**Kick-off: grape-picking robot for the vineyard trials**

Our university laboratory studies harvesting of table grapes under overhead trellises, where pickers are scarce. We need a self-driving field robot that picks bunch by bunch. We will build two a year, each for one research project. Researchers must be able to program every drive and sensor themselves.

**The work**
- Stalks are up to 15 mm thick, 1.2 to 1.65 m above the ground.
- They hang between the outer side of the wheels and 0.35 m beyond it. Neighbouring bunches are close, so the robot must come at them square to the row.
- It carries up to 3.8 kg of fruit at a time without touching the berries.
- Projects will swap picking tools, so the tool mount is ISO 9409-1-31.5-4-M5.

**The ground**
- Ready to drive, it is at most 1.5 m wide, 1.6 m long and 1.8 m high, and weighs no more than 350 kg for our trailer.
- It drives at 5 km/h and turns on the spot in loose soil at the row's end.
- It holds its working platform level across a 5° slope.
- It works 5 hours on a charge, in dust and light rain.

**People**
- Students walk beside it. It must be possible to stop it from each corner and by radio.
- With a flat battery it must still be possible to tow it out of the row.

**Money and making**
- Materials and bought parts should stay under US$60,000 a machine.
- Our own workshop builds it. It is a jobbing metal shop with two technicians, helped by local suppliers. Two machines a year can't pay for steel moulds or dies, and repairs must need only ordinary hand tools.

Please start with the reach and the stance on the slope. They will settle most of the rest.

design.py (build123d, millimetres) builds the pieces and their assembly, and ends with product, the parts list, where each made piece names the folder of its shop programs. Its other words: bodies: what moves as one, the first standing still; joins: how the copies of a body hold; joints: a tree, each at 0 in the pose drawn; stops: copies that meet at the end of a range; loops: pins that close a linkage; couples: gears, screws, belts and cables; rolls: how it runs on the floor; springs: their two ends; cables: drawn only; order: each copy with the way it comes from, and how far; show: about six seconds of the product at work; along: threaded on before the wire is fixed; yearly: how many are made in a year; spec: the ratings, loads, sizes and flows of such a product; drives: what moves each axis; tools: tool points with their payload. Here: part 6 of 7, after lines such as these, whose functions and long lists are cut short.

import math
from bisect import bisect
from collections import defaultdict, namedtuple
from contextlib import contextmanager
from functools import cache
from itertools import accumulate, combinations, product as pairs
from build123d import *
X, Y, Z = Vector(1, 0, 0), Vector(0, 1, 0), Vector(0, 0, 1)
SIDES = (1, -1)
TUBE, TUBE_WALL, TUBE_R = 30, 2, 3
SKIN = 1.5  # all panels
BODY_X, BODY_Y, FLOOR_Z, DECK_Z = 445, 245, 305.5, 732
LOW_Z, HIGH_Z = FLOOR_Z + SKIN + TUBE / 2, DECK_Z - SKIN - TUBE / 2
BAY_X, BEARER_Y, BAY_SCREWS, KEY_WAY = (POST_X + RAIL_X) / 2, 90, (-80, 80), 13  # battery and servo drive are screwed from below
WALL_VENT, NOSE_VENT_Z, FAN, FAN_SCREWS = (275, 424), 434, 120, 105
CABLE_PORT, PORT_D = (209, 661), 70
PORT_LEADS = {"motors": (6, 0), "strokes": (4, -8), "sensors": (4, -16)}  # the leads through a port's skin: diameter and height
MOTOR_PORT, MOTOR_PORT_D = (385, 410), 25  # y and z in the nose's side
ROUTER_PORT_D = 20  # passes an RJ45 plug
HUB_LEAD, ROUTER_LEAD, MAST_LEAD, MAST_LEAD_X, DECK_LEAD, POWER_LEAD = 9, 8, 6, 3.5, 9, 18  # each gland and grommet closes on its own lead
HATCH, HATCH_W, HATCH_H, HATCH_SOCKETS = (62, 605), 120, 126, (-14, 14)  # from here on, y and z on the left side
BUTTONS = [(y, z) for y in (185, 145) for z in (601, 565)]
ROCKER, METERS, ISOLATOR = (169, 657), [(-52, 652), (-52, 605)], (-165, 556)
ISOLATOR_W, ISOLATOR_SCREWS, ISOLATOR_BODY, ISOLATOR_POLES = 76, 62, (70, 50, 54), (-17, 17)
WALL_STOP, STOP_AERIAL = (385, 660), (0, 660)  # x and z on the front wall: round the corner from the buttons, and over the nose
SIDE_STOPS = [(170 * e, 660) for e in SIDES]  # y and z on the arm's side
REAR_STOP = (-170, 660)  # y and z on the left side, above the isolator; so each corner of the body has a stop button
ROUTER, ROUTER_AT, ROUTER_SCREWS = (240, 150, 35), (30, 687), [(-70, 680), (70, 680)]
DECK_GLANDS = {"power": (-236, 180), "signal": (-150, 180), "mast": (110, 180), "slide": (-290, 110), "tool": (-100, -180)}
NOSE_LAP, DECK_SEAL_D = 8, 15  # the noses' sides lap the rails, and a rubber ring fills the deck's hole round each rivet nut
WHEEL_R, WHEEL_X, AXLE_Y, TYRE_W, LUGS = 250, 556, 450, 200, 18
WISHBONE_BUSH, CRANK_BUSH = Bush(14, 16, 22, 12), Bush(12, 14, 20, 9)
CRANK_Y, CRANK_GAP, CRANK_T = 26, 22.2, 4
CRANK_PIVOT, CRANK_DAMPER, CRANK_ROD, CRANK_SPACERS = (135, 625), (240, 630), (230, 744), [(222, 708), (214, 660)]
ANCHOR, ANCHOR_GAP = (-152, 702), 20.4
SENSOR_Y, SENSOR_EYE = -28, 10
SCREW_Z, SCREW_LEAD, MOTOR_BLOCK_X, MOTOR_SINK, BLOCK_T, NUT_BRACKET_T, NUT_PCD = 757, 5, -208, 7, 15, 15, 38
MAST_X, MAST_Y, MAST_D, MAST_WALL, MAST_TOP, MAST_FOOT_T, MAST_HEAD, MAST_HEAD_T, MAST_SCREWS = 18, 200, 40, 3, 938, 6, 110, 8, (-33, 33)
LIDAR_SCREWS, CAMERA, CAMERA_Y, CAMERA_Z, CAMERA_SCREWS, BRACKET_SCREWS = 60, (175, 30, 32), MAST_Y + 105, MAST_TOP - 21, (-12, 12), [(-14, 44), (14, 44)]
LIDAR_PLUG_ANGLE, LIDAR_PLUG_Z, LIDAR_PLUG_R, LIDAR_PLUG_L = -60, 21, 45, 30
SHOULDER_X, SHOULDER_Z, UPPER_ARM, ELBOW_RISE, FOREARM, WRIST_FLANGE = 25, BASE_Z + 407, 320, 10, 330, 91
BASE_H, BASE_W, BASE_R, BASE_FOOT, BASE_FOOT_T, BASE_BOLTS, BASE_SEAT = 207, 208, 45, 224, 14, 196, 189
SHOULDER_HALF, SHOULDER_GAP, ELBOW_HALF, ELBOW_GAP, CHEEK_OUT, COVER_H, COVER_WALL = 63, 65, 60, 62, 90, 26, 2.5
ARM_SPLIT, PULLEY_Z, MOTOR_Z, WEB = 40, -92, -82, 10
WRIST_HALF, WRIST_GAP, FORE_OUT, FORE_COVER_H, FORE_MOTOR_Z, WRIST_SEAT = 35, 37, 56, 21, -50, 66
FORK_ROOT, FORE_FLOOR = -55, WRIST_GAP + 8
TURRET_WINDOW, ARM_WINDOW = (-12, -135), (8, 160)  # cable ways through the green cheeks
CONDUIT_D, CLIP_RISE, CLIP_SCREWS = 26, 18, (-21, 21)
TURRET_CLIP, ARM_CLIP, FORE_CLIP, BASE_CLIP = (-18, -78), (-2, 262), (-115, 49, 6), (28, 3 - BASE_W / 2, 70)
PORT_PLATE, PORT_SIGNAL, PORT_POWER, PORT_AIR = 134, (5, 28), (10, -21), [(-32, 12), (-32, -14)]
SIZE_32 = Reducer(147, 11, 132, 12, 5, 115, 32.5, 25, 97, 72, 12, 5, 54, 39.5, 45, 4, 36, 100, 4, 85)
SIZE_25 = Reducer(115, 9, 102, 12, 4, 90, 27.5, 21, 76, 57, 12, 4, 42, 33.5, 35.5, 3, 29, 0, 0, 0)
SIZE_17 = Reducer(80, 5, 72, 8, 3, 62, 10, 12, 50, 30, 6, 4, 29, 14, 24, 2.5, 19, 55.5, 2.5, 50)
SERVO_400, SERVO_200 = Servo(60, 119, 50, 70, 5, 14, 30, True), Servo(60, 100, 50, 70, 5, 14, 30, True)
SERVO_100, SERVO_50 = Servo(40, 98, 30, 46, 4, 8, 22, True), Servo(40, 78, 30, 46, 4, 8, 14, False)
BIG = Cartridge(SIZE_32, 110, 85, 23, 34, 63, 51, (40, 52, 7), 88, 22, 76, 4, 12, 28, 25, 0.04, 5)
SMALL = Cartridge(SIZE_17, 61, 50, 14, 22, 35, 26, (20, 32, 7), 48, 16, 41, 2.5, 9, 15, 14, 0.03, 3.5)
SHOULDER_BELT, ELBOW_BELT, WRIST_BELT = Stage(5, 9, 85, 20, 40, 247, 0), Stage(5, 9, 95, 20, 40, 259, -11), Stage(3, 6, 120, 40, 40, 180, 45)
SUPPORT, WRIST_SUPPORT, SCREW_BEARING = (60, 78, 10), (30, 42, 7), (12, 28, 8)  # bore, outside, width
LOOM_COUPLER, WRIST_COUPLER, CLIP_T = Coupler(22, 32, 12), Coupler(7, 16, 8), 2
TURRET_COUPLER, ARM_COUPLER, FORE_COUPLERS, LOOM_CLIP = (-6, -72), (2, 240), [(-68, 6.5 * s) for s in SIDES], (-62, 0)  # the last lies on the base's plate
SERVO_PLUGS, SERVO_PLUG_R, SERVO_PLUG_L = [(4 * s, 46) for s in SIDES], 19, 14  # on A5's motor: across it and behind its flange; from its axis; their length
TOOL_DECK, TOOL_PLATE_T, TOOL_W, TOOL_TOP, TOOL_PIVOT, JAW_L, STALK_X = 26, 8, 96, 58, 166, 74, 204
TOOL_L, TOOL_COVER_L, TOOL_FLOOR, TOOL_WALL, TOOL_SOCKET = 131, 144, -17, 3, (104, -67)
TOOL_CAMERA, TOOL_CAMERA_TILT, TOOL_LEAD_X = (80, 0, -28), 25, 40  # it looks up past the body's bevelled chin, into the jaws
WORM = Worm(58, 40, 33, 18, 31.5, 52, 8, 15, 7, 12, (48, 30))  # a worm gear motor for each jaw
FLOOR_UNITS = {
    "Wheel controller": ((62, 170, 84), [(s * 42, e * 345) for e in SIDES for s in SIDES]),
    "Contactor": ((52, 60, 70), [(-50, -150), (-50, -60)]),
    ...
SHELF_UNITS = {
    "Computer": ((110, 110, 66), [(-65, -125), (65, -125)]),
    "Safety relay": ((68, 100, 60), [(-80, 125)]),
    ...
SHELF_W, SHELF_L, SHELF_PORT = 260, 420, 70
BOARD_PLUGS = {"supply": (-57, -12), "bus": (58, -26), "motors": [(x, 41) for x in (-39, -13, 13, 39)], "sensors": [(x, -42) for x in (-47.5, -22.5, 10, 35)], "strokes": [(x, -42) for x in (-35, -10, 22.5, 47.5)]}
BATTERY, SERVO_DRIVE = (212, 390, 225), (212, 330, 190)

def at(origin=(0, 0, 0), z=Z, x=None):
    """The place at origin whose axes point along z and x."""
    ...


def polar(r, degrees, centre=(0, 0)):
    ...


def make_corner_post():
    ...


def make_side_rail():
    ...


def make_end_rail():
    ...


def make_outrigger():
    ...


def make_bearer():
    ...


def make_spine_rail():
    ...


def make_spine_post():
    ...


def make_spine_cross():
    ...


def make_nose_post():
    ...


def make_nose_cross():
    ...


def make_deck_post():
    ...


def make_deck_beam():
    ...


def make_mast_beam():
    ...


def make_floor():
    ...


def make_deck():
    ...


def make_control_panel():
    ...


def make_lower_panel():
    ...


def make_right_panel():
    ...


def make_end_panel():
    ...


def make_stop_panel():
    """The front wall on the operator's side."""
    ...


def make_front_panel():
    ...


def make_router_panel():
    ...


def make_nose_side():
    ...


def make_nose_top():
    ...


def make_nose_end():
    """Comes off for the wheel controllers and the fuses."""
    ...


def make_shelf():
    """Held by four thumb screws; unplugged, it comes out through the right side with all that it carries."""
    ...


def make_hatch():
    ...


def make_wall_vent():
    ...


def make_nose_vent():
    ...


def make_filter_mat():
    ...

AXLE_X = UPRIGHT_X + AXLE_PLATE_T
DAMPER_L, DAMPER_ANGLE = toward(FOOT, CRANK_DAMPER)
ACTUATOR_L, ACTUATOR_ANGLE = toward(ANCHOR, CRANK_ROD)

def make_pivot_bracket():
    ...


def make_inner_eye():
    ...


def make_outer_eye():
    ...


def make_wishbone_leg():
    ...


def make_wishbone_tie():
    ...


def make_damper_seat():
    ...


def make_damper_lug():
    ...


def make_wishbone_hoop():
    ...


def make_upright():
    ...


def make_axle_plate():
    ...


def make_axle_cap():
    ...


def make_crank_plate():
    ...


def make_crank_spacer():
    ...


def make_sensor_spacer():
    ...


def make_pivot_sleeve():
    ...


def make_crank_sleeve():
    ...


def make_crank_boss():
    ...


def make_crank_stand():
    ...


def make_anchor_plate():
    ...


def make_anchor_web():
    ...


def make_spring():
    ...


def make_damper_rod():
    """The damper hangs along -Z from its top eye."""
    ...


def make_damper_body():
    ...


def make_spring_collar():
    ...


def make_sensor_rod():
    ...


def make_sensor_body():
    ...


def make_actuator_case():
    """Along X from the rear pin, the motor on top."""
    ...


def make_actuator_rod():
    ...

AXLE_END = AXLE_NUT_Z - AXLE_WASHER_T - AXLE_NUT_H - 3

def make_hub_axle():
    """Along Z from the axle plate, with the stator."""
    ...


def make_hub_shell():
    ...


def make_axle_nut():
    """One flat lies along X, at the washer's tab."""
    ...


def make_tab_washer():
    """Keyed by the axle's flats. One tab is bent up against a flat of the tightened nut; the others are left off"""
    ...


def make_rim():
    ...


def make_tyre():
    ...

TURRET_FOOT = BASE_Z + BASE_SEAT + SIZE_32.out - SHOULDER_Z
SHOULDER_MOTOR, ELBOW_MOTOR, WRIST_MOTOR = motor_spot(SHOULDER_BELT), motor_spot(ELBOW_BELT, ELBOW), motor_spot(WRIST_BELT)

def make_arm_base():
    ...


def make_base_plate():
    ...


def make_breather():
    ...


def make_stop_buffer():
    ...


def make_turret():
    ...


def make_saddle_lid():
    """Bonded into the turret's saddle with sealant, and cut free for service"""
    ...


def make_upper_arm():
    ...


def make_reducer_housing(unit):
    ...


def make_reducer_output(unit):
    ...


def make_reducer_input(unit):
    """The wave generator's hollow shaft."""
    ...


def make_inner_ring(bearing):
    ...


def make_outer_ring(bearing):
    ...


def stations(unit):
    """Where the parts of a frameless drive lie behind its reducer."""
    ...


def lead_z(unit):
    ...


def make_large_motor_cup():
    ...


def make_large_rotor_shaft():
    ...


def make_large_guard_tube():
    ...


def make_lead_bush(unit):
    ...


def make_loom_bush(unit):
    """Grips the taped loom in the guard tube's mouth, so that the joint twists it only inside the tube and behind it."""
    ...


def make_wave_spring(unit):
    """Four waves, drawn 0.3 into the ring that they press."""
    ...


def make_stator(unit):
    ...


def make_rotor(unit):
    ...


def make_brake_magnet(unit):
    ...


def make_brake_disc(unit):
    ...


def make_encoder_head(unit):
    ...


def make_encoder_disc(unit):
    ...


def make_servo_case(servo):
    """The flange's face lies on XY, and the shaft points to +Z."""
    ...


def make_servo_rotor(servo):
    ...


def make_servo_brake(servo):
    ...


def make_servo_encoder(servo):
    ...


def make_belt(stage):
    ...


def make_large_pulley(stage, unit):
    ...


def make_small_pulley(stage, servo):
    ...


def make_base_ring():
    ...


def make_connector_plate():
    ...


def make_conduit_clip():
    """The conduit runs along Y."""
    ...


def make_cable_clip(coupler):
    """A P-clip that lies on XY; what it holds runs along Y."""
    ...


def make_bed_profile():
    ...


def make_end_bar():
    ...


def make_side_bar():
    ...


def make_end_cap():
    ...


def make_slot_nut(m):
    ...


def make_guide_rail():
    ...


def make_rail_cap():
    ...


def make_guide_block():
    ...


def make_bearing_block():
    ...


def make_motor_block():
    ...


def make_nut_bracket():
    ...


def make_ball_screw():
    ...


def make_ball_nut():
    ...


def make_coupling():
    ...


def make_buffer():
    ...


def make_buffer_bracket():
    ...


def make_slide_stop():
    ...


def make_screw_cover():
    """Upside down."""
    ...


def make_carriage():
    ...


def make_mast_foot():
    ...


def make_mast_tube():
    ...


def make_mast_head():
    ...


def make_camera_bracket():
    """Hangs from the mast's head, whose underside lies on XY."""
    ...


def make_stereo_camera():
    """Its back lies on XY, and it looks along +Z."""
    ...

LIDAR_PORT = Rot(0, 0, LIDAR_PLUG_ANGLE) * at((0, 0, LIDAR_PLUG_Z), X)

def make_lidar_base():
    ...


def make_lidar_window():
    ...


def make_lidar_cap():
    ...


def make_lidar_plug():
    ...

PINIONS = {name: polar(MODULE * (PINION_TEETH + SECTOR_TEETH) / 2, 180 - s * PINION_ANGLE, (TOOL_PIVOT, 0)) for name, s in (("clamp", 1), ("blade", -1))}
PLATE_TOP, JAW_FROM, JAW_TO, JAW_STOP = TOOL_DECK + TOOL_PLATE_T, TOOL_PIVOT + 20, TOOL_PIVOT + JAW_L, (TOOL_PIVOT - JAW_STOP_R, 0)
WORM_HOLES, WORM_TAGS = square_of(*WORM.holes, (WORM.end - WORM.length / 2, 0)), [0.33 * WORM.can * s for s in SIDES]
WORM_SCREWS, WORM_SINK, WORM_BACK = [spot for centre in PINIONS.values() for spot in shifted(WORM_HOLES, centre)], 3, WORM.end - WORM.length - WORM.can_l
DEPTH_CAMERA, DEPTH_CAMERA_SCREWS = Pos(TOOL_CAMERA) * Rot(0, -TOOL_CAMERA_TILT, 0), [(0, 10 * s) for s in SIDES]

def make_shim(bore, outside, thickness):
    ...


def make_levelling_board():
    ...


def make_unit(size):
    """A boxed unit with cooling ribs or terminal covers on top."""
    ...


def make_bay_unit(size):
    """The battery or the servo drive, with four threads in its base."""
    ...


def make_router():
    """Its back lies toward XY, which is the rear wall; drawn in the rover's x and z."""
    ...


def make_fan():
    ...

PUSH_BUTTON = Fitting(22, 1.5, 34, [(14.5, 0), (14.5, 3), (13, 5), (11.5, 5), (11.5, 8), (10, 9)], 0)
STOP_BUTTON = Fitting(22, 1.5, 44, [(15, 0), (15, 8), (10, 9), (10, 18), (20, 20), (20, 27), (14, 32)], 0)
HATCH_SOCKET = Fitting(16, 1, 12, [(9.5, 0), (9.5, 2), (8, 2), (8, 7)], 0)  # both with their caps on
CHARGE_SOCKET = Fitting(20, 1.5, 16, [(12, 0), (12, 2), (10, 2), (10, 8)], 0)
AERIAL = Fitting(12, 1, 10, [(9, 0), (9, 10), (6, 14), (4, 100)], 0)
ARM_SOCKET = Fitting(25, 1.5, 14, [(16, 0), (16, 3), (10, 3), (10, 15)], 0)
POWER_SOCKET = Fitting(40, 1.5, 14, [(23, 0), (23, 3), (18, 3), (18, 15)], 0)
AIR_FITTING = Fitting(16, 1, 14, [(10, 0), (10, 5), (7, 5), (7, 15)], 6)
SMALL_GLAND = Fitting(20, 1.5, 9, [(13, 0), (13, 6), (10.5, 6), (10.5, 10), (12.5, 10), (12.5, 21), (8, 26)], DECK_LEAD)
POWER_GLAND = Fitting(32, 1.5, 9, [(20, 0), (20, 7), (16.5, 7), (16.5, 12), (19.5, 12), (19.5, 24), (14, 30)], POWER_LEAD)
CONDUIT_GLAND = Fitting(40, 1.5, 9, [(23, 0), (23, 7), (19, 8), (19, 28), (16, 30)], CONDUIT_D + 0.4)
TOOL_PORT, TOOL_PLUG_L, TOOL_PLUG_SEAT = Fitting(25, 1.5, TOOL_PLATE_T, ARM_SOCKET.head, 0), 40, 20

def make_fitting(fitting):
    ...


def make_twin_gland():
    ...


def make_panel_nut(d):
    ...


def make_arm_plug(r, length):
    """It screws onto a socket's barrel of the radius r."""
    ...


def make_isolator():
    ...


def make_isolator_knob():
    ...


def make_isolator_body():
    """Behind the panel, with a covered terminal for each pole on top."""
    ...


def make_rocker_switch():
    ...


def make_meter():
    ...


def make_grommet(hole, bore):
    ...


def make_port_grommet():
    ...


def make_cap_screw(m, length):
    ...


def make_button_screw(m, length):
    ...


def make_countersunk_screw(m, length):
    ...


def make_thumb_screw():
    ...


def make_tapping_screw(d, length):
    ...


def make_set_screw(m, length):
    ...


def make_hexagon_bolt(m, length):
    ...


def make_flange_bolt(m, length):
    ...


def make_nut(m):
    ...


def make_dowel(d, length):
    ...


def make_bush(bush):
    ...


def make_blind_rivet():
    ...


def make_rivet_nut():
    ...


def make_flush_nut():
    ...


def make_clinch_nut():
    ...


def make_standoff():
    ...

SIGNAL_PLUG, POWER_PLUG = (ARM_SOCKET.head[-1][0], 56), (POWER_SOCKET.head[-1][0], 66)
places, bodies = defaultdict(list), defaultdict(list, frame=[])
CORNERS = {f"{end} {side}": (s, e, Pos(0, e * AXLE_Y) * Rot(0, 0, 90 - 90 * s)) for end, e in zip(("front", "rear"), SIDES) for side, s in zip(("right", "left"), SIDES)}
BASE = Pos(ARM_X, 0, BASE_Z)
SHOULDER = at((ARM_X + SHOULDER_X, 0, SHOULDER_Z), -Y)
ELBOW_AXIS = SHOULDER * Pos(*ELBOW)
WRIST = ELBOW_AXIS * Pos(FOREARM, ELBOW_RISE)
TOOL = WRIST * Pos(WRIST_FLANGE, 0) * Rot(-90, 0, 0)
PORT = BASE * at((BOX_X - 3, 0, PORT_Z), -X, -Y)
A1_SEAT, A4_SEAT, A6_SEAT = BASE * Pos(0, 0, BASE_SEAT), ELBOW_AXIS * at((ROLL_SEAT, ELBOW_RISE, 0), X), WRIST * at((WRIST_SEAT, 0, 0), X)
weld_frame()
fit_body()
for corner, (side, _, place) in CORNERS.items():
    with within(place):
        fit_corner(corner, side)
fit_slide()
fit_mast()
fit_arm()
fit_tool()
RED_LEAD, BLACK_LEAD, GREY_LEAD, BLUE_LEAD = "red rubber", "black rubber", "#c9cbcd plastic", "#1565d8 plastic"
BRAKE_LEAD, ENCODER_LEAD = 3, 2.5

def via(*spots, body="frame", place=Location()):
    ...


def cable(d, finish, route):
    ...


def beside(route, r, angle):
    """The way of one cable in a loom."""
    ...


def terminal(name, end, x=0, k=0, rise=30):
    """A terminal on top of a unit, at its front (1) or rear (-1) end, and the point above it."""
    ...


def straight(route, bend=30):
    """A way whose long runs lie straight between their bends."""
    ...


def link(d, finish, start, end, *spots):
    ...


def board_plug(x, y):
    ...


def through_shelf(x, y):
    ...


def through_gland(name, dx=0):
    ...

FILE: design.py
def wire_body():
    bay, bay_z = BAY_X - BATTERY[0] / 2, LOW_Z + TUBE / 2
    battery = lambda y: via((-bay, y, 490), (40 - bay, y, 490))
    servo_side = lambda y, z: via((bay, y, z), (bay - 40, y, z))
    servo_top = lambda x, y: via((x, y, bay_z + SERVO_DRIVE[2]), (x, y, bay_z + SERVO_DRIVE[2] + 60))
    isolator = lambda dy: via(*[(SKIN + ISOLATOR_BODY[2] - 12 - BODY_X + dx, ISOLATOR[0] + dy, ISOLATOR[1] + ISOLATOR_BODY[1] / 2 + dz) for dx, dz in ((0, 8), (6, 40))])
    link(12, RED_LEAD, battery(-120), terminal("Fuse holder", 1, rise=60), (-68, -190, 470), (-55, -400, 460))
    link(12, RED_LEAD, terminal("Fuse holder", -1, rise=110), isolator(ISOLATOR_POLES[1]), (-45, -470, 525), (-45, -160, 525), (-120, -90, 535), (-160, -90, 600), (-330, -135, 650))
    link(12, RED_LEAD, isolator(ISOLATOR_POLES[0]), terminal("Contactor", -1, rise=50), (-330, -182, 650), (-165, -182, 600), (-125, -182, 520))
    link(12, RED_LEAD, terminal("Contactor", 1), terminal("Contactor", -1, k=1))
    link(12, RED_LEAD, terminal("Contactor", 1, k=1, rise=50), terminal("Busbar block", -1, -22, rise=80), (-45, 40, 470), (-25, 420, 470))
    link(12, BLACK_LEAD, battery(110), terminal("Busbar block", 1, -22, rise=100), (-68, 180, 485), (-45, 470, 495))
    link(5, RED_LEAD, terminal("Contactor", -1, 18, 1, 40), terminal("Precharge relay", -1, 6, rise=70))
    link(5, RED_LEAD, terminal("Precharge relay", 1, -8, rise=20), terminal("Precharge resistor", 1, rise=44))
    link(5, RED_LEAD, terminal("Precharge resistor", -1, -6, rise=80), terminal("Contactor", 1, -18, 1))
    link(4, GREY_LEAD, terminal("Precharge relay", -1, -6, rise=55), terminal("Contactor", 1, 16, 1, 25))
    link(6, RED_LEAD, terminal("Contactor", -1, 16), terminal("Converter fuse", 1, rise=70), (-10, -220, 440), (10, -440, 440))
    link(6, RED_LEAD, terminal("Converter fuse", -1, rise=90), terminal("Converter 24 V", -1, rise=70), (22, -480, 475), (22, -230, 475))
    (y, z), top = (HATCH[0], HATCH[1] + HATCH_SOCKETS[0]), bay_z + BATTERY[2]
    link(6, BLACK_LEAD, via((-310, y, top), (-318, y, top + 24)), via((CHARGE_SOCKET.behind - 3 - BODY_X, y, z), (45 - BODY_X, y, z)), (-350, y, z + 8))
    link(6, BLACK_LEAD, terminal("Converter 24 V", 1, -20), terminal("Converter 12 V", -1, -20))
    link(6, BLACK_LEAD, terminal("Converter 12 V", 1, 20), terminal("Busbar block", -1, 24, rise=60), (65, 150, 425), (60, 430, 440))
    link(7, BLACK_LEAD, terminal("Drive converter", 1, 20, rise=50), terminal("Busbar block", -1, -8, rise=60), (-10, 240, 435), (-8, 440, 435))
    link(13, BLACK_LEAD, terminal("Busbar block", -1, 8, rise=80), servo_side(100, 470), (10, 420, 470), (20, 170, 470))
    for k, (x, y) in enumerate(FLOOR_UNITS["Wheel controller"][1]):
        e = 1 if y > 0 else -1
        link(9, BLACK_LEAD, terminal("Busbar block", 1, 10 * k - 7, rise=150), terminal("Wheel controller", -e, k=k, rise=70), (12 * k - 10, 470, 545), (12 * k - 10, y + 150 * (e < 0), 545))
        link(4, GREY_LEAD, servo_side(20 * e + x / 8, 500), terminal("Wheel controller", -e, -x / 3, k, 45), (x / 2, e * 200, 490))
        link(5, GREY_LEAD, terminal("Safety relay", -1, 30 - 6 * k), terminal("Wheel controller", -e, x / 4, k, 60), *through_shelf(*polar(24, 140 + 15 * k))[::-1], (1.4 * x, e * 60, 525), (1.4 * x, e * 220, 515))
        link(4, GREY_LEAD, terminal("Release battery", e, 16 + x / 6, rise=50), terminal("Wheel controller", -e, x / 2, k, 30), *[(1.8 * x, e * 200, 445)] * (e < 0), *[(0, 228, 450)] * (e > 0 > x))
    link(5, BLACK_LEAD, terminal("Converter 24 V", 1, 10, rise=45), terminal("Release battery", -1, -8))
    link(4, GREY_LEAD, terminal("Release battery", -1, 28, rise=40), servo_side(70, 430))
    link(4, GREY_LEAD, terminal("Release battery", -1, -20, rise=90), terminal("Tool driver", 1, -12, rise=40), *through_shelf(18, 14))
    link(3, GREY_LEAD, terminal("Drive converter", -1, 12), terminal("Safety relay", -1, 6), *through_shelf(-14, -2))
    link(7, BLACK_LEAD, terminal("Converter 24 V", 1), terminal("Safety relay", -1, 12), *through_shelf(-12, 12))
    link(7, BLACK_LEAD, terminal("Drive converter", -1, 25), board_plug(*BOARD_PLUGS["supply"]), *through_shelf(-4, 24))
    link(5, BLACK_LEAD, terminal("Drive converter", -1, 31), terminal("Tool driver", 1), *through_shelf(4, 14))
    link(4, GREY_LEAD, terminal("Tool driver", 1, 14, rise=45), board_plug(*BOARD_PLUGS["bus"]))
    link(3, BLACK_LEAD, terminal("Radio stop receiver", 1, 18), via(*[(STOP_AERIAL[0], BODY_Y - y, STOP_AERIAL[1]) for y in (AERIAL.behind, 40)]), (-36, 70, 690), (-25, 180, 690))
    link(4, GREY_LEAD, terminal("Safety relay", -1), terminal("Radio stop receiver", 1))
    for finish, x, y in ((GREY_LEAD, -14, 60), (RED_LEAD, -26, 50)):  # safe torque off, and the brakes' feed
        link(5, finish, terminal("Safety relay", -1, x), servo_top(200, y), (-50, y + 2, 688), (140, y + 2, 688))
    for k, coil in enumerate((terminal("Contactor", 1, 16), terminal("Precharge relay", 1, 6))):
        link(4, GREY_LEAD, coil, terminal("Safety relay", -1, -6 * k - 4), *through_shelf(-14 - 2 * k, -12 - 6 * k))
        link(5, BLACK_LEAD, terminal("Converter 12 V", -1, 10 * k), terminal("Computer", 1, 40 - 80 * k, k), *through_shelf(12 * k - 6, -20))
    behind_stop = lambda spot, way: via(*[Vector(spot) - way * (STOP_BUTTON.behind + run) for run in (0, 25)])
    link(5, GREY_LEAD, terminal("Safety relay", 1, -18), behind_stop((-WALL_STOP[0], BODY_Y, WALL_STOP[1]), Y), (-130, 135, 688), (-350, 140, 668))
    link(5, GREY_LEAD, terminal("Safety relay", 1, -10), behind_stop((-BODY_X, *REAR_STOP), -X), (-140, 100, 688), (-340, -150, 684))
    for k, (y, z) in enumerate(SIDE_STOPS):
        link(5, GREY_LEAD, terminal("Safety relay", 1, 18 + 8 * k), behind_stop((BODY_X, y, z), X), (0, 110 - 8 * k, 690), (280, 110 - 8 * k, 686), (345, y, z + 4))
    link(4, GREY_LEAD, terminal("Safety relay", -1, -30), via((SKIN + ISOLATOR_BODY[2] - BODY_X, ISOLATOR[0], ISOLATOR[1] + 16), (-365, ISOLATOR[0] + 6, ISOLATOR[1] + 24)), (-170, 40, 660), (-330, -110, 610))
    for s in SIDES:
        link(4, BLACK_LEAD, terminal("Converter 24 V", 1, 20 + 5 * s, rise=70), via((s * (WALL_VENT[0] - FAN / 2), 230, WALL_VENT[1]), (s * 185, 224, WALL_VENT[1])), (s * 60, 170, 430), (s * 135, 203, 426))
    link(5, GREY_LEAD, terminal("Computer", 1, 20), servo_top(200, -60), (140, -62, 688))
    link(4, GREY_LEAD, terminal("Computer", 1, 30), board_plug(*BOARD_PLUGS["bus"]), (-10, 40, 680))
    link(4, GREY_LEAD, terminal("Computer", 1, 0, 1), terminal("Inertial unit", 1, rise=50))
    link(5, BLUE_LEAD, terminal("Computer", -1, 30), terminal("Computer", -1, -20, 1))
    cable(ROUTER_LEAD, BLUE_LEAD, via((18, -180, 664), (15, -197, 668), (8, -213, 677), (1, 15 - BODY_Y, ROUTER_AT[1] - 1), (0, -BODY_Y - 3, ROUTER_AT[1])))  # from the second computer's rear face
    behind_panel = lambda y, z, depth: via((depth - BODY_X, y, z), (depth + 16 - BODY_X, y, z + 2))
    devices = [(BUTTONS[0], PUSH_BUTTON.behind), (ROCKER, 24), *[(spot, 20) for spot in METERS], ((HATCH[0], HATCH[1] + HATCH_SOCKETS[1]), HATCH_SOCKET.behind - 3)]
    for k, ((y, z), depth) in enumerate(devices):
        link(4, GREY_LEAD, terminal("Computer", 1, -8 - 5 * k) if k else terminal("Safety relay", -1, -19), behind_panel(y, z, depth), (-170, 4 * k - 50, 675), (-360, y, max(z, 600)))
    for k, (y, z) in enumerate(BUTTONS[1:]):
        link(4, GREY_LEAD, terminal("Release battery", 1, -12 - 6 * k, rise=90), behind_panel(y, z, PUSH_BUTTON.behind), (-115, 150 - 6 * k, 540), (-165, 150 - 6 * k, 590), (-360, y, max(z, 580)))
    link(DECK_LEAD, BLACK_LEAD, servo_top(220, 20), via((-290, 0, SCREW_Z + 19), (-290, 12, SCREW_Z + 44)), (150, 14, 686), (-150, 14, 686), (-262, 96, 680), *through_gland("slide"), (-290, 60, 812))
    plug = lambda spot, length, run, *bend: via((*spot, length), (*spot, length + run), body="slide", place=PORT) + via(*bend, body="slide")  # each gland lies amid its bend's travel
    x, y = DECK_GLANDS["signal"]
    link(DECK_LEAD, GREY_LEAD, servo_top(240, 140), plug(PORT_SIGNAL, SIGNAL_PLUG[1], 30, (36, 40, 905), (22, 110, 870)), (170, 200, 676), (x + 40, 192, 676), *through_gland("signal"), (x, y - 20, 808))
    x, y = DECK_GLANDS["power"]
    link(POWER_LEAD, GREY_LEAD, servo_side(y - 10, 512), plug(PORT_POWER, POWER_PLUG[1], 70, (-32, 45, 858), (-50, 110, 845)), (-86, y, 512), (-150, y, 572), (x + 10, y, 650), *through_gland("power"), (x, y - 14, 815))
    lidar = via(*[(0, 0, LIDAR_PLUG_R + LIDAR_PLUG_L + run) for run in (0, 12)], place=Pos(MAST_X, MAST_Y, MAST_TOP + MAST_HEAD_T) * LIDAR_PORT) + via((86, 122, 945), (110, 160, 875))
    camera = via((60, CAMERA_Y, CAMERA_Z), (62, CAMERA_Y - 35, CAMERA_Z - 8), (84, MAST_Y + 10, 840), place=Pos(MAST_X, 0))
    for s, far in zip(SIDES, (lidar, camera)):
        link(MAST_LEAD, BLACK_LEAD, terminal("Computer", 1, 20 + 8 * s, 1), far, (105 + 4 * s, 140, 686), *through_gland("mast", MAST_LEAD_X * s))
    for s, start in zip(SIDES, (terminal("Tool driver", -1, rise=55), terminal("Computer", -1, -40, 1))):
        cable(6, BLACK_LEAD, straight(start + via((-55, -165 + 8 * s, 688), *through_gland("tool", 4 * s)[:2])))
    x, z = ROUTER_AT[0] + 52, ROUTER_AT[1] + ROUTER[1] / 2
    coil = [(u, -BODY_Y - 18 - 1.2 * k, v) for k in range(15) for u, v in [polar(90, 45 * k - 45, (x, z + 110))]]
    cable(7, BLUE_LEAD, via((x - 12, -BODY_Y - 14, z), (x - 4, -BODY_Y - 14, z + 22), *coil, (x + 4, -BODY_Y - 30, z + 22), (x + 12, -BODY_Y - 28, z)))
    (x0, y0), (x1, y1) = PORT_AIR  # the arm's two spare air ports carry nothing: a loop of tube keeps the dust out
    cable(6, "#2f9be8 plastic", via((x0, y0, 10), (x0, y0, 40), (x0 - 22, y0 - 8, 72), (x1 - 40, y1 - 26, 66), (x1 - 14, y1 - 12, 46), (x1, y1, 26), (x1, y1, 10), body="slide", place=PORT))


def wire_corner(k, corner, s, e, place):
    wall_side, (px, pz), port_y = -e * s, CABLE_PORT, AXLE_Y - MOTOR_PORT[0]
    through_wall = lambda side, dz: [(side * px, e * (BODY_Y + y), pz + dz) for y in (-40, -8, 8, 35)]
    inside = lambda side: [(side * 150, 110 + 20 * e, 684), (side * 195, e * 140, 672)]
    hub = via((20, wall_side * 28, 391), (28, wall_side * 38, 418), *[(x, wall_side * port_y, MOTOR_PORT[1]) for x in (75, 90, 110)], (210, wall_side * port_y, 385), place=place)
    axle = AXLE_X + AXLE_END
    cable(HUB_LEAD, BLACK_LEAD, hub + via((300, wall_side * 62, 322), (324, wall_side * 24, 274), (axle - 18, 0, WHEEL_R + 2), (axle, 0, WHEEL_R), body=f"{corner} upright", place=place))
    case = place * Pos(ANCHOR[0], CRANK_Y, ANCHOR[1]) * Rot(0, -ACTUATOR_ANGLE, 0)
    for name, finish, y in (("motors", GREY_LEAD, 0), ("strokes", BLACK_LEAD, 6)):
        d, dz = PORT_LEADS[name]
        cable(d, finish, straight(board_plug(*BOARD_PLUGS[name][k]) + via(*inside(-s), *through_wall(-s, dz))) + via((-s * (195 + y), e * 345, 775)) + via((-20, y, 112), (30, y, 104), (48, y, 80), (48, y, 62), body=f"{corner} actuator", place=case))
    damper = place * Pos(CRANK_DAMPER[0], SENSOR_Y, CRANK_DAMPER[1]) * Rot(0, 90 - DAMPER_ANGLE, 0)
    d, dz = PORT_LEADS["sensors"]
    cable(d, BLACK_LEAD, straight(board_plug(*BOARD_PLUGS["sensors"][k]) + via(*inside(s), *through_wall(s, dz))) + via((s * 195, e * 345, 590)) + via((-55, wall_side * 20, -72), (-30, 0, -80), (-7.5, 0, -80), body=f"{corner} damper", place=damper))


def drive_leads(unit):
    """The ends of the leads of a frameless drive's motor, brake and encoder."""
    z = stations(unit)
    return [[(-r - out, 0, level) for out in (20, 0)] for r, level in ((unit.stator / 2 - 2.5, lead_z(unit)), (unit.brake / 2, (z.back + z.encoder) / 2), (unit.brake / 2, (z.encoder + z.end) / 2))]


def wire_arm():
    signal, power = [via((*spot, -ARM_SOCKET.behind), (*spot, -40), body="slide", place=PORT) for spot in (PORT_SIGNAL, PORT_POWER)]
    for socket, d, end in zip((power, power, signal), (BIG.lead, BRAKE_LEAD, ENCODER_LEAD), drive_leads(BIG)):
        cable(d, BLACK_LEAD, socket + via(*end, body="slide", place=A1_SEAT))
    tube_end, rise = BASE_SEAT + stations(BIG).end, LOOM_COUPLER.d / 2 + CLIP_T
    tail = lambda centre, floor, s: [(centre[0], centre[1] + s * (LOOM_COUPLER.half + run), floor + rise) for run in (0, 5)][::s]
    turret, arm = (TURRET_COUPLER, SHOULDER_GAP + WEB), (ARM_COUPLER, ELBOW_GAP + WEB)
    foot = via((-105, 0, 24), *[(LOOM_CLIP[0] + x, 0, rise) for x in (-10, 10)], (-20, 0, 16), (-2, 0, tube_end - 8), (0, 0, tube_end + 8), body="slide", place=BASE)
    legs = [foot + via((-SHOULDER_X, TURRET_FOOT - 10, 0), (-SHOULDER_X, TURRET_FOOT + WEB - 8, 0), (-SHOULDER_X, TURRET_FOOT + WEB + 2, 0), (-18, -164, 12), body="A1", place=SHOULDER),
            via((-9, -146, 42), (*TURRET_WINDOW, 70), (-8, -122, 86), *tail(*turret, -1), *tail(*turret, 1), (-3, -18, 89), (0, -2, 74), body="A1", place=SHOULDER) + via((0, 0, 50), (0, 18, 22), (4, 80, 12), body="A2", place=SHOULDER),
            via((8, 138, 30), (ARM_WINDOW[0], ARM_WINDOW[1] - 2, 64), (5, 180, 86), *tail(*arm, -1), *tail(*arm, 1), (0, 301, 88), (0, 318, 73), body="A2", place=SHOULDER) + via((0, 0, 48), body="A3", place=ELBOW_AXIS)]
    plugs = [(SHOULDER * Pos(*centre, floor + rise)).position for centre, floor in (turret, arm)] + [(WRIST * Pos(*spot, FORE_FLOOR + WRIST_COUPLER.d / 2 + CLIP_T)).position for spot in FORE_COUPLERS]

    def lead(socket, d, count, angle, end):
        """From its socket along so many legs of the loom, parted at each plug on its way; A2's motor lead lies in the middle, the others round it."""
        middle = sum(legs[:count], [])
        route, way = socket + beside(middle, 0 if angle is None else 6.5, angle or 0) + end, socket + middle + end
        parts = [k for k in range(1, len(way)) if any(((way[k - 1][1] + way[k][1]) / 2 - plug).length < 0.1 for plug in plugs)]
        for first, last in zip([0, *parts], [*parts, None]):
            cable(d, BLACK_LEAD, route[first:last])

    x, y = SHOULDER_MOTOR
    lead(power, 7, 1, None, via((-14, -146, 16), (x + SERVO_400.square / 2, y - 4, 10), body="A1", place=SHOULDER))
    lead(signal, ENCODER_LEAD, 1, 300, via((-16, -146, 28), (x + 0.46 * SERVO_400.square, y, 30), body="A1", place=SHOULDER))
    x, y = ELBOW_MOTOR
    for socket, d, angle, dx in ((power, 6, 0, 0), (signal, ENCODER_LEAD, 42, 8)):
        lead(socket, d, 2, angle, via((dx - 16, 132, 32), (x + dx, y - 8, 32), (x + dx, y, MOTOR_Z + SERVO_200.length), body="A2", place=SHOULDER))
    for socket, d, angle, end in zip((power, power, signal), (SMALL.lead, BRAKE_LEAD, ENCODER_LEAD), (72, 196, 101), drive_leads(SMALL)):
        lead(socket, d, 3, angle, via((8, -8, 20), (38, -30, 0), body="A3", place=ELBOW_AXIS) + via(*end, body="A3", place=A4_SEAT))
    plug_x, plug_z, level = WRIST_MOTOR[0] - SERVO_PLUG_R - SERVO_PLUG_L, FORE_MOTOR_Z + SERVO_PLUGS[0][1], FORE_FLOOR + WRIST_COUPLER.d / 2 + CLIP_T
    to_a5 = lambda k: via(*[(plug_x - run, SERVO_PLUGS[k][0], plug_z) for run in (4, 0)], body="A4", place=WRIST)

    def to_a6(k):
        x, y = FORE_COUPLERS[k]
        ends = [(x + dx, y, level) for dx in (-WRIST_COUPLER.half - 5, -WRIST_COUPLER.half, WRIST_COUPLER.half, WRIST_COUPLER.half + 5)]
        return via((-158, y / 2, 14), (-148, y / 2, 34), (-143, y / 2, 54), (-115, y / 2, 58), *ends, (-12, y / 2, level + 3), (0, y / 2, 42), body="A4", place=WRIST) + via((0, y / 2, 19), body="A5", place=WRIST)

    for s, angles, end in zip(SIDES, ((135, 169), (257, 223)), (to_a5, to_a6)):
        for k, (socket, d, angle, spot) in enumerate(zip((power, signal), (4.5, ENCODER_LEAD), angles, ((2.4 * s, 0), (0, 3.4 * s)))):
            bore = via(*[(*spot, z) for z in (stations(SMALL).end - 14, stations(SMALL).end, SIZE_17.out + WEB, SIZE_17.out + WEB + 4)], body="A4", place=A4_SEAT)
            lead(socket, d, 3, angle, via((10, 6 + 2 * s + 4 * s * k, 18), body="A3", place=ELBOW_AXIS) + bore + end(k))
    in_clip = lambda body, place, s=1: via(*[(0, s * y, CLIP_RISE) for y in (-10, -6, 6, 10)], body=body, place=place)
    # Each span of the conduit has its own slack: 510 over the elbow, where A4 at 180 takes 490, and 685 round the wrist, where A5 and A6 take at most 666.
    cable(CONDUIT_D, "#a9adb3 plastic",
          via(*through_gland("tool")[1:], (-60, -172, 822), (40, -160, 812), (160, -145, 826)) + in_clip("slide", BASE * at(BASE_CLIP, -Y, Z), -1)
          + via((480, -135, 855), (590, -150, 815), (700, -150, 870), (620, -150, 992), body="slide") + via((440, -142, 1035), body="A1")
          + in_clip("A1", SHOULDER * Pos(*TURRET_CLIP, CHEEK_OUT + COVER_H)) + via((400, -142, 1320), body="A2") + in_clip("A2", SHOULDER * Pos(*ARM_CLIP, CHEEK_OUT + COVER_H))
          + via((368, -145, 1521), (334, -182, 1547), body="A2") + via((328, -206, 1588), (368, -182, 1624), (450, -112, 1627), (518, -50, 1633), body="A3") + via((560, -16, 1621), body="A4")
          + in_clip("A4", WRIST * at(FORE_CLIP, Y, Z)) + via((645, -32, 1614), (638, -88, 1599), (617, -142, 1543), (636, -188, 1476), (703, -187, 1431), body="A4") + via((788, -127, 1430), body="A5")
          + via((60, -76, -97), (96, -65, -50), *[(*TOOL_SOCKET, TOOL_DECK - z) for z in (TOOL_PLUG_L + 8, TOOL_PLUG_L, TOOL_PLUG_SEAT)], body="A6", place=TOOL))
    x, y = TOOL_SOCKET
    into_tool = lambda k, *spots: via((x + 4 * k, y, PLATE_TOP), (x + 4 * k, y + 1, PLATE_TOP + 4), (x - 3 + 3 * k, y + 11, 45 + 3 * k), (x - 16, -40, 44 + 3.5 * k), (72, -35, 43 + 3.5 * k), *spots, body="A6", place=TOOL)
    for k, (u, v) in zip((0, -1), PINIONS.values()):
        back = u + WORM_BACK - 4
        cable(3, BLACK_LEAD, into_tool(k, (back + 16, v - 2, 42), (back + 4, v, PLATE_TOP - 2), (back + 2, v, TOOL_DECK + 2)))
        for finish, w in zip((RED_LEAD, BLACK_LEAD), WORM_TAGS):
            cable(1.2, finish, via((back + 2, v, TOOL_DECK + 2), (back + 1, v + w / 2, TOOL_DECK - 7), (back, v + w, TOOL_DECK - WORM.height / 2 + 1.4), body="A6", place=TOOL))
    cable(3, BLACK_LEAD, into_tool(1, (TOOL_LEAD_X + 6, -7, 44), (TOOL_LEAD_X, 0, TOOL_DECK), (TOOL_LEAD_X, 0, TOOL_FLOOR - 12)) + via((-32, 0, -19), (-11.5, 0, -21), body="A6", place=TOOL * DEPTH_CAMERA))


wire_body()
for k, (corner, (side, end, place)) in enumerate(CORNERS.items()):
    wire_corner(k, corner, side, end, place)
wire_arm()


if __name__ == "__main__":
    assembly = Compound(children=[
        *[place * make_spine_rail() for place in places["Spine rail"]],  # Spine rail
        *[place * make_spine_cross() for place in places["Spine cross"]],  # Spine cross
        *[place * make_nose_cross() for place in places["Nose cross"]],  # Nose cross
        *[place * make_spine_post() for place in places["Spine post"]],  # Spine post
        *[place * make_nose_post() for place in places["Nose post"]],  # Nose post
        *[place * make_pivot_bracket() for place in places["Pivot bracket"]],  # Pivot bracket
        *[place * make_crank_stand() for place in places["Crank stand"]],  # Crank stand
        *[place * make_crank_boss() for place in places["Crank boss"]],  # Crank boss
        *[place * make_anchor_plate() for place in places["Anchor plate"]],  # Anchor plate
        *[place * make_anchor_web() for place in places["Anchor web"]],  # Anchor web
        *[place * make_deck_post() for place in places["Deck post"]],  # Deck post
        *[place * make_outrigger() for place in places["Outrigger"]],  # Outrigger
        *[place * make_bearer() for place in places["Bearer"]],  # Bearer
        *[place * make_corner_post() for place in places["Corner post"]],  # Corner post
        *[place * make_side_rail() for place in places["Side rail"]],  # Side rail
        *[place * make_end_rail() for place in places["End rail"]],  # End rail
        *[place * make_deck_beam() for place in places["Deck beam"]],  # Deck beam
        *[place * make_mast_beam() for place in places["Mast beam"]],  # Mast beam
        *[place * make_rivet_nut() for place in places["Rivet nut"]],  # Rivet nut
        *[place * make_flush_nut() for place in places["Flush nut"]],  # Flush nut
        *[place * make_nose_side() for place in places["Nose side"]],  # Nose side
        *[place * make_blind_rivet() for place in places["Blind rivet"]],  # Blind rivet
        *[place * make_grommet(MOTOR_PORT_D, HUB_LEAD) for place in places["Motor grommet"]],  # Motor grommet
        *[place * make_floor() for place in places["Floor"]],  # Floor
        *[place * make_unit(FLOOR_UNITS["Wheel controller"][0]) for place in places["Wheel controller"]],  # Wheel controller
        *[place * make_unit(FLOOR_UNITS["Contactor"][0]) for place in places["Contactor"]],  # Contactor
        *[place * make_unit(FLOOR_UNITS["Fuse holder"][0]) for place in places["Fuse holder"]],  # Fuse holder
        *[place * make_unit(FLOOR_UNITS["Converter fuse"][0]) for place in places["Converter fuse"]],  # Converter fuse
        *[place * make_unit(FLOOR_UNITS["Precharge resistor"][0]) for place in places["Precharge resistor"]],  # Precharge resistor
        *[place * make_unit(FLOOR_UNITS["Precharge relay"][0]) for place in places["Precharge relay"]],  # Precharge relay
        *[place * make_unit(FLOOR_UNITS["Release battery"][0]) for place in places["Release battery"]],  # Release battery
        *[place * make_unit(FLOOR_UNITS["Converter 24 V"][0]) for place in places["Converter 24 V"]],  # Converter 24 V
        *[place * make_unit(FLOOR_UNITS["Converter 12 V"][0]) for place in places["Converter 12 V"]],  # Converter 12 V
        *[place * make_unit(FLOOR_UNITS["Drive converter"][0]) for place in places["Drive converter"]],  # Drive converter
        *[place * make_unit(FLOOR_UNITS["Busbar block"][0]) for place in places["Busbar block"]],  # Busbar block
        *[place * make_button_screw(4, 8) for place in places["Button screw M4x8"]],  # Button screw M4x8
        *[place * make_button_screw(5, 16) for place in places["Button screw M5x16"]],  # Button screw M5x16
        *[place * make_end_panel() for place in places["End panel"]],  # End panel
        *[place * make_clinch_nut() for place in places["Clinch nut"]],  # Clinch nut
        *[place * make_port_grommet() for place in places["Port grommet"]],  # Port grommet
        *[place * make_fan() for place in places["Fan"]],  # Fan
        *[place * make_tapping_screw(4.8, 13) for place in places["Tapping screw 4.8x13"]],  # Tapping screw 4.8x13
        *[place * make_wall_vent() for place in places["Wall vent"]],  # Wall vent
        *[place * make_filter_mat() for place in places["Filter mat"]],  # Filter mat
        *[place * make_stop_panel() for place in places["Stop panel"]],  # Stop panel
        *[place * make_fitting(STOP_BUTTON) for place in places["Stop button"]],  # Stop button
        *[place * make_panel_nut(22) for place in places["Panel nut M22"]],  # Panel nut M22
        *[place * make_front_panel() for place in places["Front panel"]],  # Front panel
        *[place * make_router_panel() for place in places["Router panel"]],  # Router panel
        *[place * make_nose_top() for place in places["Nose top"]],  # Nose top
        *[place * make_nose_vent() for place in places["Nose vent"]],  # Nose vent
        *[place * make_nose_end() for place in places["Nose end"]],  # Nose end
        *[place * make_fitting(AERIAL) for place in places["Stop aerial"]],  # Stop aerial
        *[place * make_panel_nut(12) for place in places["Panel nut M12"]],  # Panel nut M12
        *[place * make_grommet(ROUTER_PORT_D, ROUTER_LEAD) for place in places["Router grommet"]],  # Router grommet
        *[place * make_router() for place in places["Router"]],  # Router
        *[place * make_cap_screw(4, 8) for place in places["Cap screw M4x8"]],  # Cap screw M4x8
        *[place * make_bay_unit(SERVO_DRIVE) for place in places["Servo drive"]],  # Servo drive
        *[place * make_cap_screw(6, 10) for place in places["Cap screw M6x10"]],  # Cap screw M6x10
        *[place * make_bay_unit(BATTERY) for place in places["Battery"]],  # Battery
        *[place * make_shelf() for place in places["Shelf"]],  # Shelf
        *[place * make_grommet(SHELF_PORT, SHELF_PORT - 8) for place in places["Shelf grommet"]],  # Shelf grommet
        *[place * make_unit(SHELF_UNITS["Computer"][0]) for place in places["Computer"]],  # Computer
        *[place * make_unit(SHELF_UNITS["Safety relay"][0]) for place in places["Safety relay"]],  # Safety relay
        *[place * make_unit(SHELF_UNITS["Radio stop receiver"][0]) for place in places["Radio stop receiver"]],  # Radio stop receiver
        *[place * make_unit(SHELF_UNITS["Inertial unit"][0]) for place in places["Inertial unit"]],  # Inertial unit
        *[place * make_unit(SHELF_UNITS["Tool driver"][0]) for place in places["Tool driver"]],  # Tool driver
        *[place * make_standoff() for place in places["Standoff"]],  # Standoff
        *[place * make_button_screw(3, 6) for place in places["Button screw M3x6"]],  # Button screw M3x6
        *[place * make_levelling_board() for place in places["Levelling board"]],  # Levelling board
        *[place * make_thumb_screw() for place in places["Thumb screw"]],  # Thumb screw
        *[place * make_lower_panel() for place in places["Lower panel"]],  # Lower panel
        *[place * make_control_panel() for place in places["Control panel"]],  # Control panel
        *[place * make_fitting(PUSH_BUTTON) for place in places["Push button"]],  # Push button
        *[place * make_rocker_switch() for place in places["Rocker switch"]],  # Rocker switch
        *[place * make_meter() for place in places["Meter"]],  # Meter
        *[place * make_isolator() for place in places["Isolator"]],  # Isolator
        *[place * make_isolator_knob() for place in places["Isolator knob"]],  # Isolator knob
        *[place * make_isolator_body() for place in places["Isolator body"]],  # Isolator body
        *[place * make_button_screw(4, 10) for place in places["Button screw M4x10"]],  # Button screw M4x10
        *[place * make_hatch() for place in places["Hatch"]],  # Hatch
        *[place * make_fitting(CHARGE_SOCKET) for place in places["Charge socket"]],  # Charge socket
        *[place * make_panel_nut(20) for place in places["Panel nut M20"]],  # Panel nut M20
        *[place * make_fitting(HATCH_SOCKET) for place in places["Hatch socket"]],  # Hatch socket
        *[place * make_panel_nut(16) for place in places["Panel nut M16"]],  # Panel nut M16
        *[place * make_right_panel() for place in places["Right panel"]],  # Right panel
        *[place * make_deck() for place in places["Deck"]],  # Deck
        *[place * make_twin_gland() for place in places["Gland"]],  # Gland
        *[place * make_fitting(SMALL_GLAND) for place in places["Small gland"]],  # Small gland
        *[place * make_panel_nut(25) for place in places["Panel nut M25"]],  # Panel nut M25
        *[place * make_fitting(POWER_GLAND) for place in places["Power gland"]],  # Power gland
        *[place * make_panel_nut(32) for place in places["Panel nut M32"]],  # Panel nut M32
        *[place * make_fitting(CONDUIT_GLAND) for place in places["Conduit gland"]],  # Conduit gland
        *[place * make_panel_nut(40) for place in places["Panel nut M40"]],  # Panel nut M40
        *[place * make_shim(12.8, DECK_SEAL_D + 0.2, SKIN) for place in places["Deck seal"]],  # Deck seal
        *[place * make_outer_eye() for place in places["Outer eye"]],  # Outer eye
        *[place * make_wishbone_leg() for place in places["Wishbone leg"]],  # Wishbone leg
        *[place * make_wishbone_tie() for place in places["Wishbone tie"]],  # Wishbone tie
        *[place * make_damper_seat() for place in places["Damper seat"]],  # Damper seat
        *[place * make_damper_lug() for place in places["Damper lug"]],  # Damper lug
        *[place * make_inner_eye() for place in places["Inner eye"]],  # Inner eye
        *[place * make_bush(WISHBONE_BUSH) for place in places["Wishbone bush"]],  # Wishbone bush
        *[place * make_pivot_sleeve() for place in places["Pivot sleeve"]],  # Pivot sleeve
        *[place * make_hexagon_bolt(10, 65) for place in places["Hexagon bolt M10x65"]],  # Hexagon bolt M10x65
        *[place * make_nut(10) for place in places["Nut M10"]],  # Nut M10
        *[place * make_wishbone_hoop() for place in places["Wishbone hoop"]],  # Wishbone hoop
        *[place * make_upright() for place in places["Upright"]],  # Upright
        *[place * make_axle_plate() for place in places["Axle plate"]],  # Axle plate

        *[place * make_hub_axle() for place in places["Hub axle"]],  # Hub axle
        *[place * make_hub_shell() for place in places["Hub shell"]],  # Hub shell
        *[place * make_axle_cap() for place in places["Axle cap"]],  # Axle cap
        *[place * make_tab_washer() for place in places["Tab washer"]],  # Tab washer
        *[place * make_axle_nut() for place in places["Axle nut"]],  # Axle nut
        *[place * make_cap_screw(10, 55) for place in places["Cap screw M10x55"]],  # Cap screw M10x55
        *[place * make_hexagon_bolt(10, 110) for place in places["Hexagon bolt M10x110"]],  # Hexagon bolt M10x110
        *[place * make_damper_rod() for place in places["Damper rod"]],  # Damper rod
        *[place * make_damper_body() for place in places["Damper body"]],  # Damper body
        *[place * make_spring() for place in places["Spring"]],  # Spring
        *[place * make_spring_collar() for place in places["Spring collar"]],  # Spring collar
        *[place * make_bush(CRANK_BUSH) for place in places["Crank bush"]],  # Crank bush
        *[place * make_crank_sleeve() for place in places["Crank sleeve"]],  # Crank sleeve
        *[place * make_crank_plate() for place in places["Crank plate"]],  # Crank plate
        *[place * make_crank_spacer() for place in places["Crank spacer"]],  # Crank spacer
        *[place * make_flange_bolt(8, 45) for place in places["Pin bolt"]],  # Pin bolt
        *[place * make_nut(8) for place in places["Nut M8"]],  # Nut M8
        *[place * make_flange_bolt(10, 90) for place in places["Damper bolt"]],  # Damper bolt
        *[place * make_sensor_spacer() for place in places["Sensor spacer"]],  # Sensor spacer
        *[place * make_sensor_rod() for place in places["Sensor rod"]],  # Sensor rod
        *[place * make_sensor_body() for place in places["Sensor body"]],  # Sensor body
        *[place * make_actuator_case() for place in places["Actuator case"]],  # Actuator case
        *[place * make_actuator_rod() for place in places["Actuator rod"]],  # Actuator rod
        *[place * make_rim() for place in places["Rim"]],  # Rim
        *[place * make_tyre() for place in places["Tyre"]],  # Tyre
        *[place * make_hexagon_bolt(8, 16) for place in places["Hexagon bolt M8x16"]],  # Hexagon bolt M8x16
        *[place * make_bed_profile() for place in places["Bed profile"]],  # Bed profile
        *[place * make_slot_nut(4) for place in places["Slot nut M4"]],  # Slot nut M4
        *[place * make_slot_nut(6) for place in places["Slot nut M6"]],  # Slot nut M6
        *[place * make_cap_screw(6, 45) for place in places["Cap screw M6x45"]],  # Cap screw M6x45
        *[place * make_slide_stop() for place in places["Slide stop"]],  # Slide stop
        *[place * make_cap_screw(6, 35) for place in places["Cap screw M6x35"]],  # Cap screw M6x35
        *[place * make_guide_rail() for place in places["Guide rail"]],  # Guide rail
        *[place * make_guide_block() for place in places["Guide block"]],  # Guide block
        *[place * make_cap_screw(4, 20) for place in places["Cap screw M4x20"]],  # Cap screw M4x20
        *[place * make_rail_cap() for place in places["Rail cap"]],  # Rail cap
        *[place * make_ball_screw() for place in places["Ball screw"]],  # Ball screw
        *[place * make_ball_nut() for place in places["Ball nut"]],  # Ball nut
        *[place * make_nut_bracket() for place in places["Nut bracket"]],  # Nut bracket
        *[place * make_cap_screw(5, 20) for place in places["Cap screw M5x20"]],  # Cap screw M5x20
        *[place * make_inner_ring(SCREW_BEARING) for place in places["Bearing 6001 inner"]],  # Bearing 6001 inner
        *[place * make_outer_ring(SCREW_BEARING) for place in places["Bearing 6001 outer"]],  # Bearing 6001 outer
        *[place * make_bearing_block() for place in places["Bearing block"]],  # Bearing block
        *[place * make_buffer() for place in places["Buffer"]],  # Buffer
        *[place * make_coupling() for place in places["Coupling"]],  # Coupling
        *[place * make_motor_block() for place in places["Motor block"]],  # Motor block
        *[place * make_servo_case(SERVO_100) for place in places["Servo 100 case"]],  # Servo 100 case
        *[place * make_servo_rotor(SERVO_100) for place in places["Servo 100 rotor"]],  # Servo 100 rotor
        *[place * make_servo_brake(SERVO_100) for place in places["Servo 100 brake"]],  # Servo 100 brake
        *[place * make_servo_encoder(SERVO_100) for place in places["Servo 100 encoder"]],  # Servo 100 encoder
        *[place * make_cap_screw(4, 14) for place in places["Cap screw M4x14"]],  # Cap screw M4x14
        *[place * make_button_screw(6, 16) for place in places["Button screw M6x16"]],  # Button screw M6x16
        *[place * make_screw_cover() for place in places["Screw cover"]],  # Screw cover
        *[place * make_side_bar() for place in places["Side bar"]],  # Side bar
        *[place * make_end_bar() for place in places["End bar"]],  # End bar
        *[place * make_button_screw(5, 30) for place in places["Button screw M5x30"]],  # Button screw M5x30
        *[place * make_end_cap() for place in places["End cap"]],  # End cap
        *[place * make_button_screw(6, 30) for place in places["Button screw M6x30"]],  # Button screw M6x30
        *[place * make_carriage() for place in places["Carriage"]],  # Carriage
        *[place * make_buffer_bracket() for place in places["Buffer bracket"]],  # Buffer bracket
        *[place * make_countersunk_screw(4, 12) for place in places["Countersunk screw M4x12"]],  # Countersunk screw M4x12
        *[place * make_countersunk_screw(6, 20) for place in places["Countersunk screw M6x20"]],  # Countersunk screw M6x20
        *[place * make_dowel(6, 16) for place in places["Dowel 6x16"]],  # Dowel 6x16
        *[place * make_mast_foot() for place in places["Mast foot"]],  # Mast foot
        *[place * make_mast_tube() for place in places["Mast tube"]],  # Mast tube
        *[place * make_mast_head() for place in places["Mast head"]],  # Mast head
        *[place * make_lidar_base() for place in places["Lidar base"]],  # Lidar base
        *[place * make_lidar_window() for place in places["Lidar window"]],  # Lidar window
        *[place * make_lidar_cap() for place in places["Lidar cap"]],  # Lidar cap
        *[place * make_lidar_plug() for place in places["Lidar plug"]],  # Lidar plug
        *[place * make_camera_bracket() for place in places["Camera bracket"]],  # Camera bracket
        *[place * make_stereo_camera() for place in places["Stereo camera"]],  # Stereo camera
        *[place * make_cap_screw(3, 10) for place in places["Cap screw M3x10"]],  # Cap screw M3x10
        *[place * make_cap_screw(4, 12) for place in places["Cap screw M4x12"]],  # Cap screw M4x12
        *[place * make_cap_screw(6, 20) for place in places["Cap screw M6x20"]],  # Cap screw M6x20
        *[place * make_arm_base() for place in places["Arm base"]],  # Arm base
        *[place * make_base_plate() for place in places["Base plate"]],  # Base plate
        *[place * make_cable_clip(LOOM_COUPLER) for place in places["Loom clip"]],  # Loom clip
        *[place * make_countersunk_screw(3, 10) for place in places["Countersunk screw M3x10"]],  # Countersunk screw M3x10
        *[place * make_nut(3) for place in places["Nut M3"]],  # Nut M3
        *[place * make_countersunk_screw(3, 8) for place in places["Countersunk screw M3x8"]],  # Countersunk screw M3x8
        *[place * make_breather() for place in places["Breather"]],  # Breather
        *[place * make_dowel(10, 26) for place in places["Dowel 10x26"]],  # Dowel 10x26
        *[place * make_stop_buffer() for place in places["Stop buffer"]],  # Stop buffer
        *[place * make_cap_screw(8, 25) for place in places["Cap screw M8x25"]],  # Cap screw M8x25
        *[place * make_conduit_clip() for place in places["Conduit clip"]],  # Conduit clip
        *[place * make_connector_plate() for place in places["Connector plate"]],  # Connector plate
        *[place * make_fitting(POWER_SOCKET) for place in places["Power socket"]],  # Power socket
        *[place * make_fitting(ARM_SOCKET) for place in places["Arm socket"]],  # Arm socket
        *[place * make_fitting(AIR_FITTING) for place in places["Air fitting"]],  # Air fitting
        *[place * make_cap_screw(4, 10) for place in places["Cap screw M4x10"]],  # Cap screw M4x10
        *[place * make_arm_plug(*POWER_PLUG) for place in places["Power plug"]],  # Power plug
        *[place * make_arm_plug(*SIGNAL_PLUG) for place in places["Arm plug"]],  # Arm plug
        *[place * make_reducer_housing(SIZE_32) for place in places["Reducer 32 housing"]],  # Reducer 32 housing
        *[place * make_reducer_output(SIZE_32) for place in places["Reducer 32 output"]],  # Reducer 32 output
        *[place * make_reducer_input(SIZE_32) for place in places["Reducer 32 input"]],  # Reducer 32 input
        *[place * make_large_rotor_shaft() for place in places["Large rotor shaft"]],  # Large rotor shaft
        *[place * make_rotor(BIG) for place in places["Large rotor"]],  # Large rotor
        *[place * make_inner_ring(BIG.bearing) for place in places["Bearing 6808 inner"]],  # Bearing 6808 inner
        *[place * make_outer_ring(BIG.bearing) for place in places["Bearing 6808 outer"]],  # Bearing 6808 outer
        *[place * make_large_motor_cup() for place in places["Large motor cup"]],  # Large motor cup
        *[place * make_lead_bush(BIG) for place in places["Large lead bush"]],  # Large lead bush
        *[place * make_stator(BIG) for place in places["Large stator"]],  # Large stator
        *[place * make_wave_spring(BIG) for place in places["Large wave spring"]],  # Large wave spring
        *[place * make_cap_screw(4, 60) for place in places["Cap screw M4x60"]],  # Cap screw M4x60
        *[place * make_brake_magnet(BIG) for place in places["Large brake magnet"]],  # Large brake magnet
        *[place * make_brake_disc(BIG) for place in places["Large brake disc"]],  # Large brake disc
        *[place * make_encoder_head(BIG) for place in places["Large encoder head"]],  # Large encoder head
        *[place * make_encoder_disc(BIG) for place in places["Large encoder disc"]],  # Large encoder disc
        *[place * make_cap_screw(4, 40) for place in places["Cap screw M4x40"]],  # Cap screw M4x40
        *[place * make_base_ring() for place in places["Base ring"]],  # Base ring
        *[place * make_button_screw(3, 8) for place in places["Button screw M3x8"]],  # Button screw M3x8
        *[place * make_turret() for place in places["Turret"]],  # Turret
        *[place * make_cap_screw(5, 16) for place in places["Cap screw M5x16"]],  # Cap screw M5x16
        *[place * make_large_guard_tube() for place in places["Large guard tube"]],  # Large guard tube
        *[place * make_loom_bush(BIG) for place in places["Large loom bush"]],  # Large loom bush
        *[place * make_saddle_lid() for place in places["Saddle lid"]],  # Saddle lid
        *[place * make_servo_case(SERVO_400) for place in places["Servo 400 case"]],  # Servo 400 case
        *[place * make_servo_rotor(SERVO_400) for place in places["Servo 400 rotor"]],  # Servo 400 rotor
        *[place * make_servo_brake(SERVO_400) for place in places["Servo 400 brake"]],  # Servo 400 brake
        *[place * make_servo_encoder(SERVO_400) for place in places["Servo 400 encoder"]],  # Servo 400 encoder
        *[place * make_large_pulley(SHOULDER_BELT, SIZE_32) for place in places["Shoulder pulley"]],  # Shoulder pulley
        *[place * make_cap_screw(4, 18) for place in places["Cap screw M4x18"]],  # Cap screw M4x18
        *[place * make_small_pulley(SHOULDER_BELT, SERVO_400) for place in places["Shoulder motor pulley"]],  # Shoulder motor pulley
        *[place * make_set_screw(4, 8) for place in places["Set screw M4x8"]],  # Set screw M4x8
        *[place * make_belt(SHOULDER_BELT) for place in places["Shoulder belt"]],  # Shoulder belt
        *[place * make_upper_arm() for place in places["Upper arm"]],  # Upper arm
        *[place * make_reducer_housing(SIZE_25) for place in places["Reducer 25 housing"]],  # Reducer 25 housing
        *[place * make_reducer_output(SIZE_25) for place in places["Reducer 25 output"]],  # Reducer 25 output
        *[place * make_reducer_input(SIZE_25) for place in places["Reducer 25 input"]],  # Reducer 25 input
        *[place * make_cap_screw(4, 16) for place in places["Cap screw M4x16"]],  # Cap screw M4x16
        *[place * make_servo_case(SERVO_200) for place in places["Servo 200 case"]],  # Servo 200 case
        *[place * make_servo_rotor(SERVO_200) for place in places["Servo 200 rotor"]],  # Servo 200 rotor
        *[place * make_servo_brake(SERVO_200) for place in places["Servo 200 brake"]],  # Servo 200 brake
        *[place * make_servo_encoder(SERVO_200) for place in places["Servo 200 encoder"]],  # Servo 200 encoder
        *[place * make_large_pulley(ELBOW_BELT, SIZE_25) for place in places["Elbow pulley"]],  # Elbow pulley
        *[place * make_cap_screw(3, 16) for place in places["Cap screw M3x16"]],  # Cap screw M3x16
        *[place * make_small_pulley(ELBOW_BELT, SERVO_200) for place in places["Elbow motor pulley"]],  # Elbow motor pulley
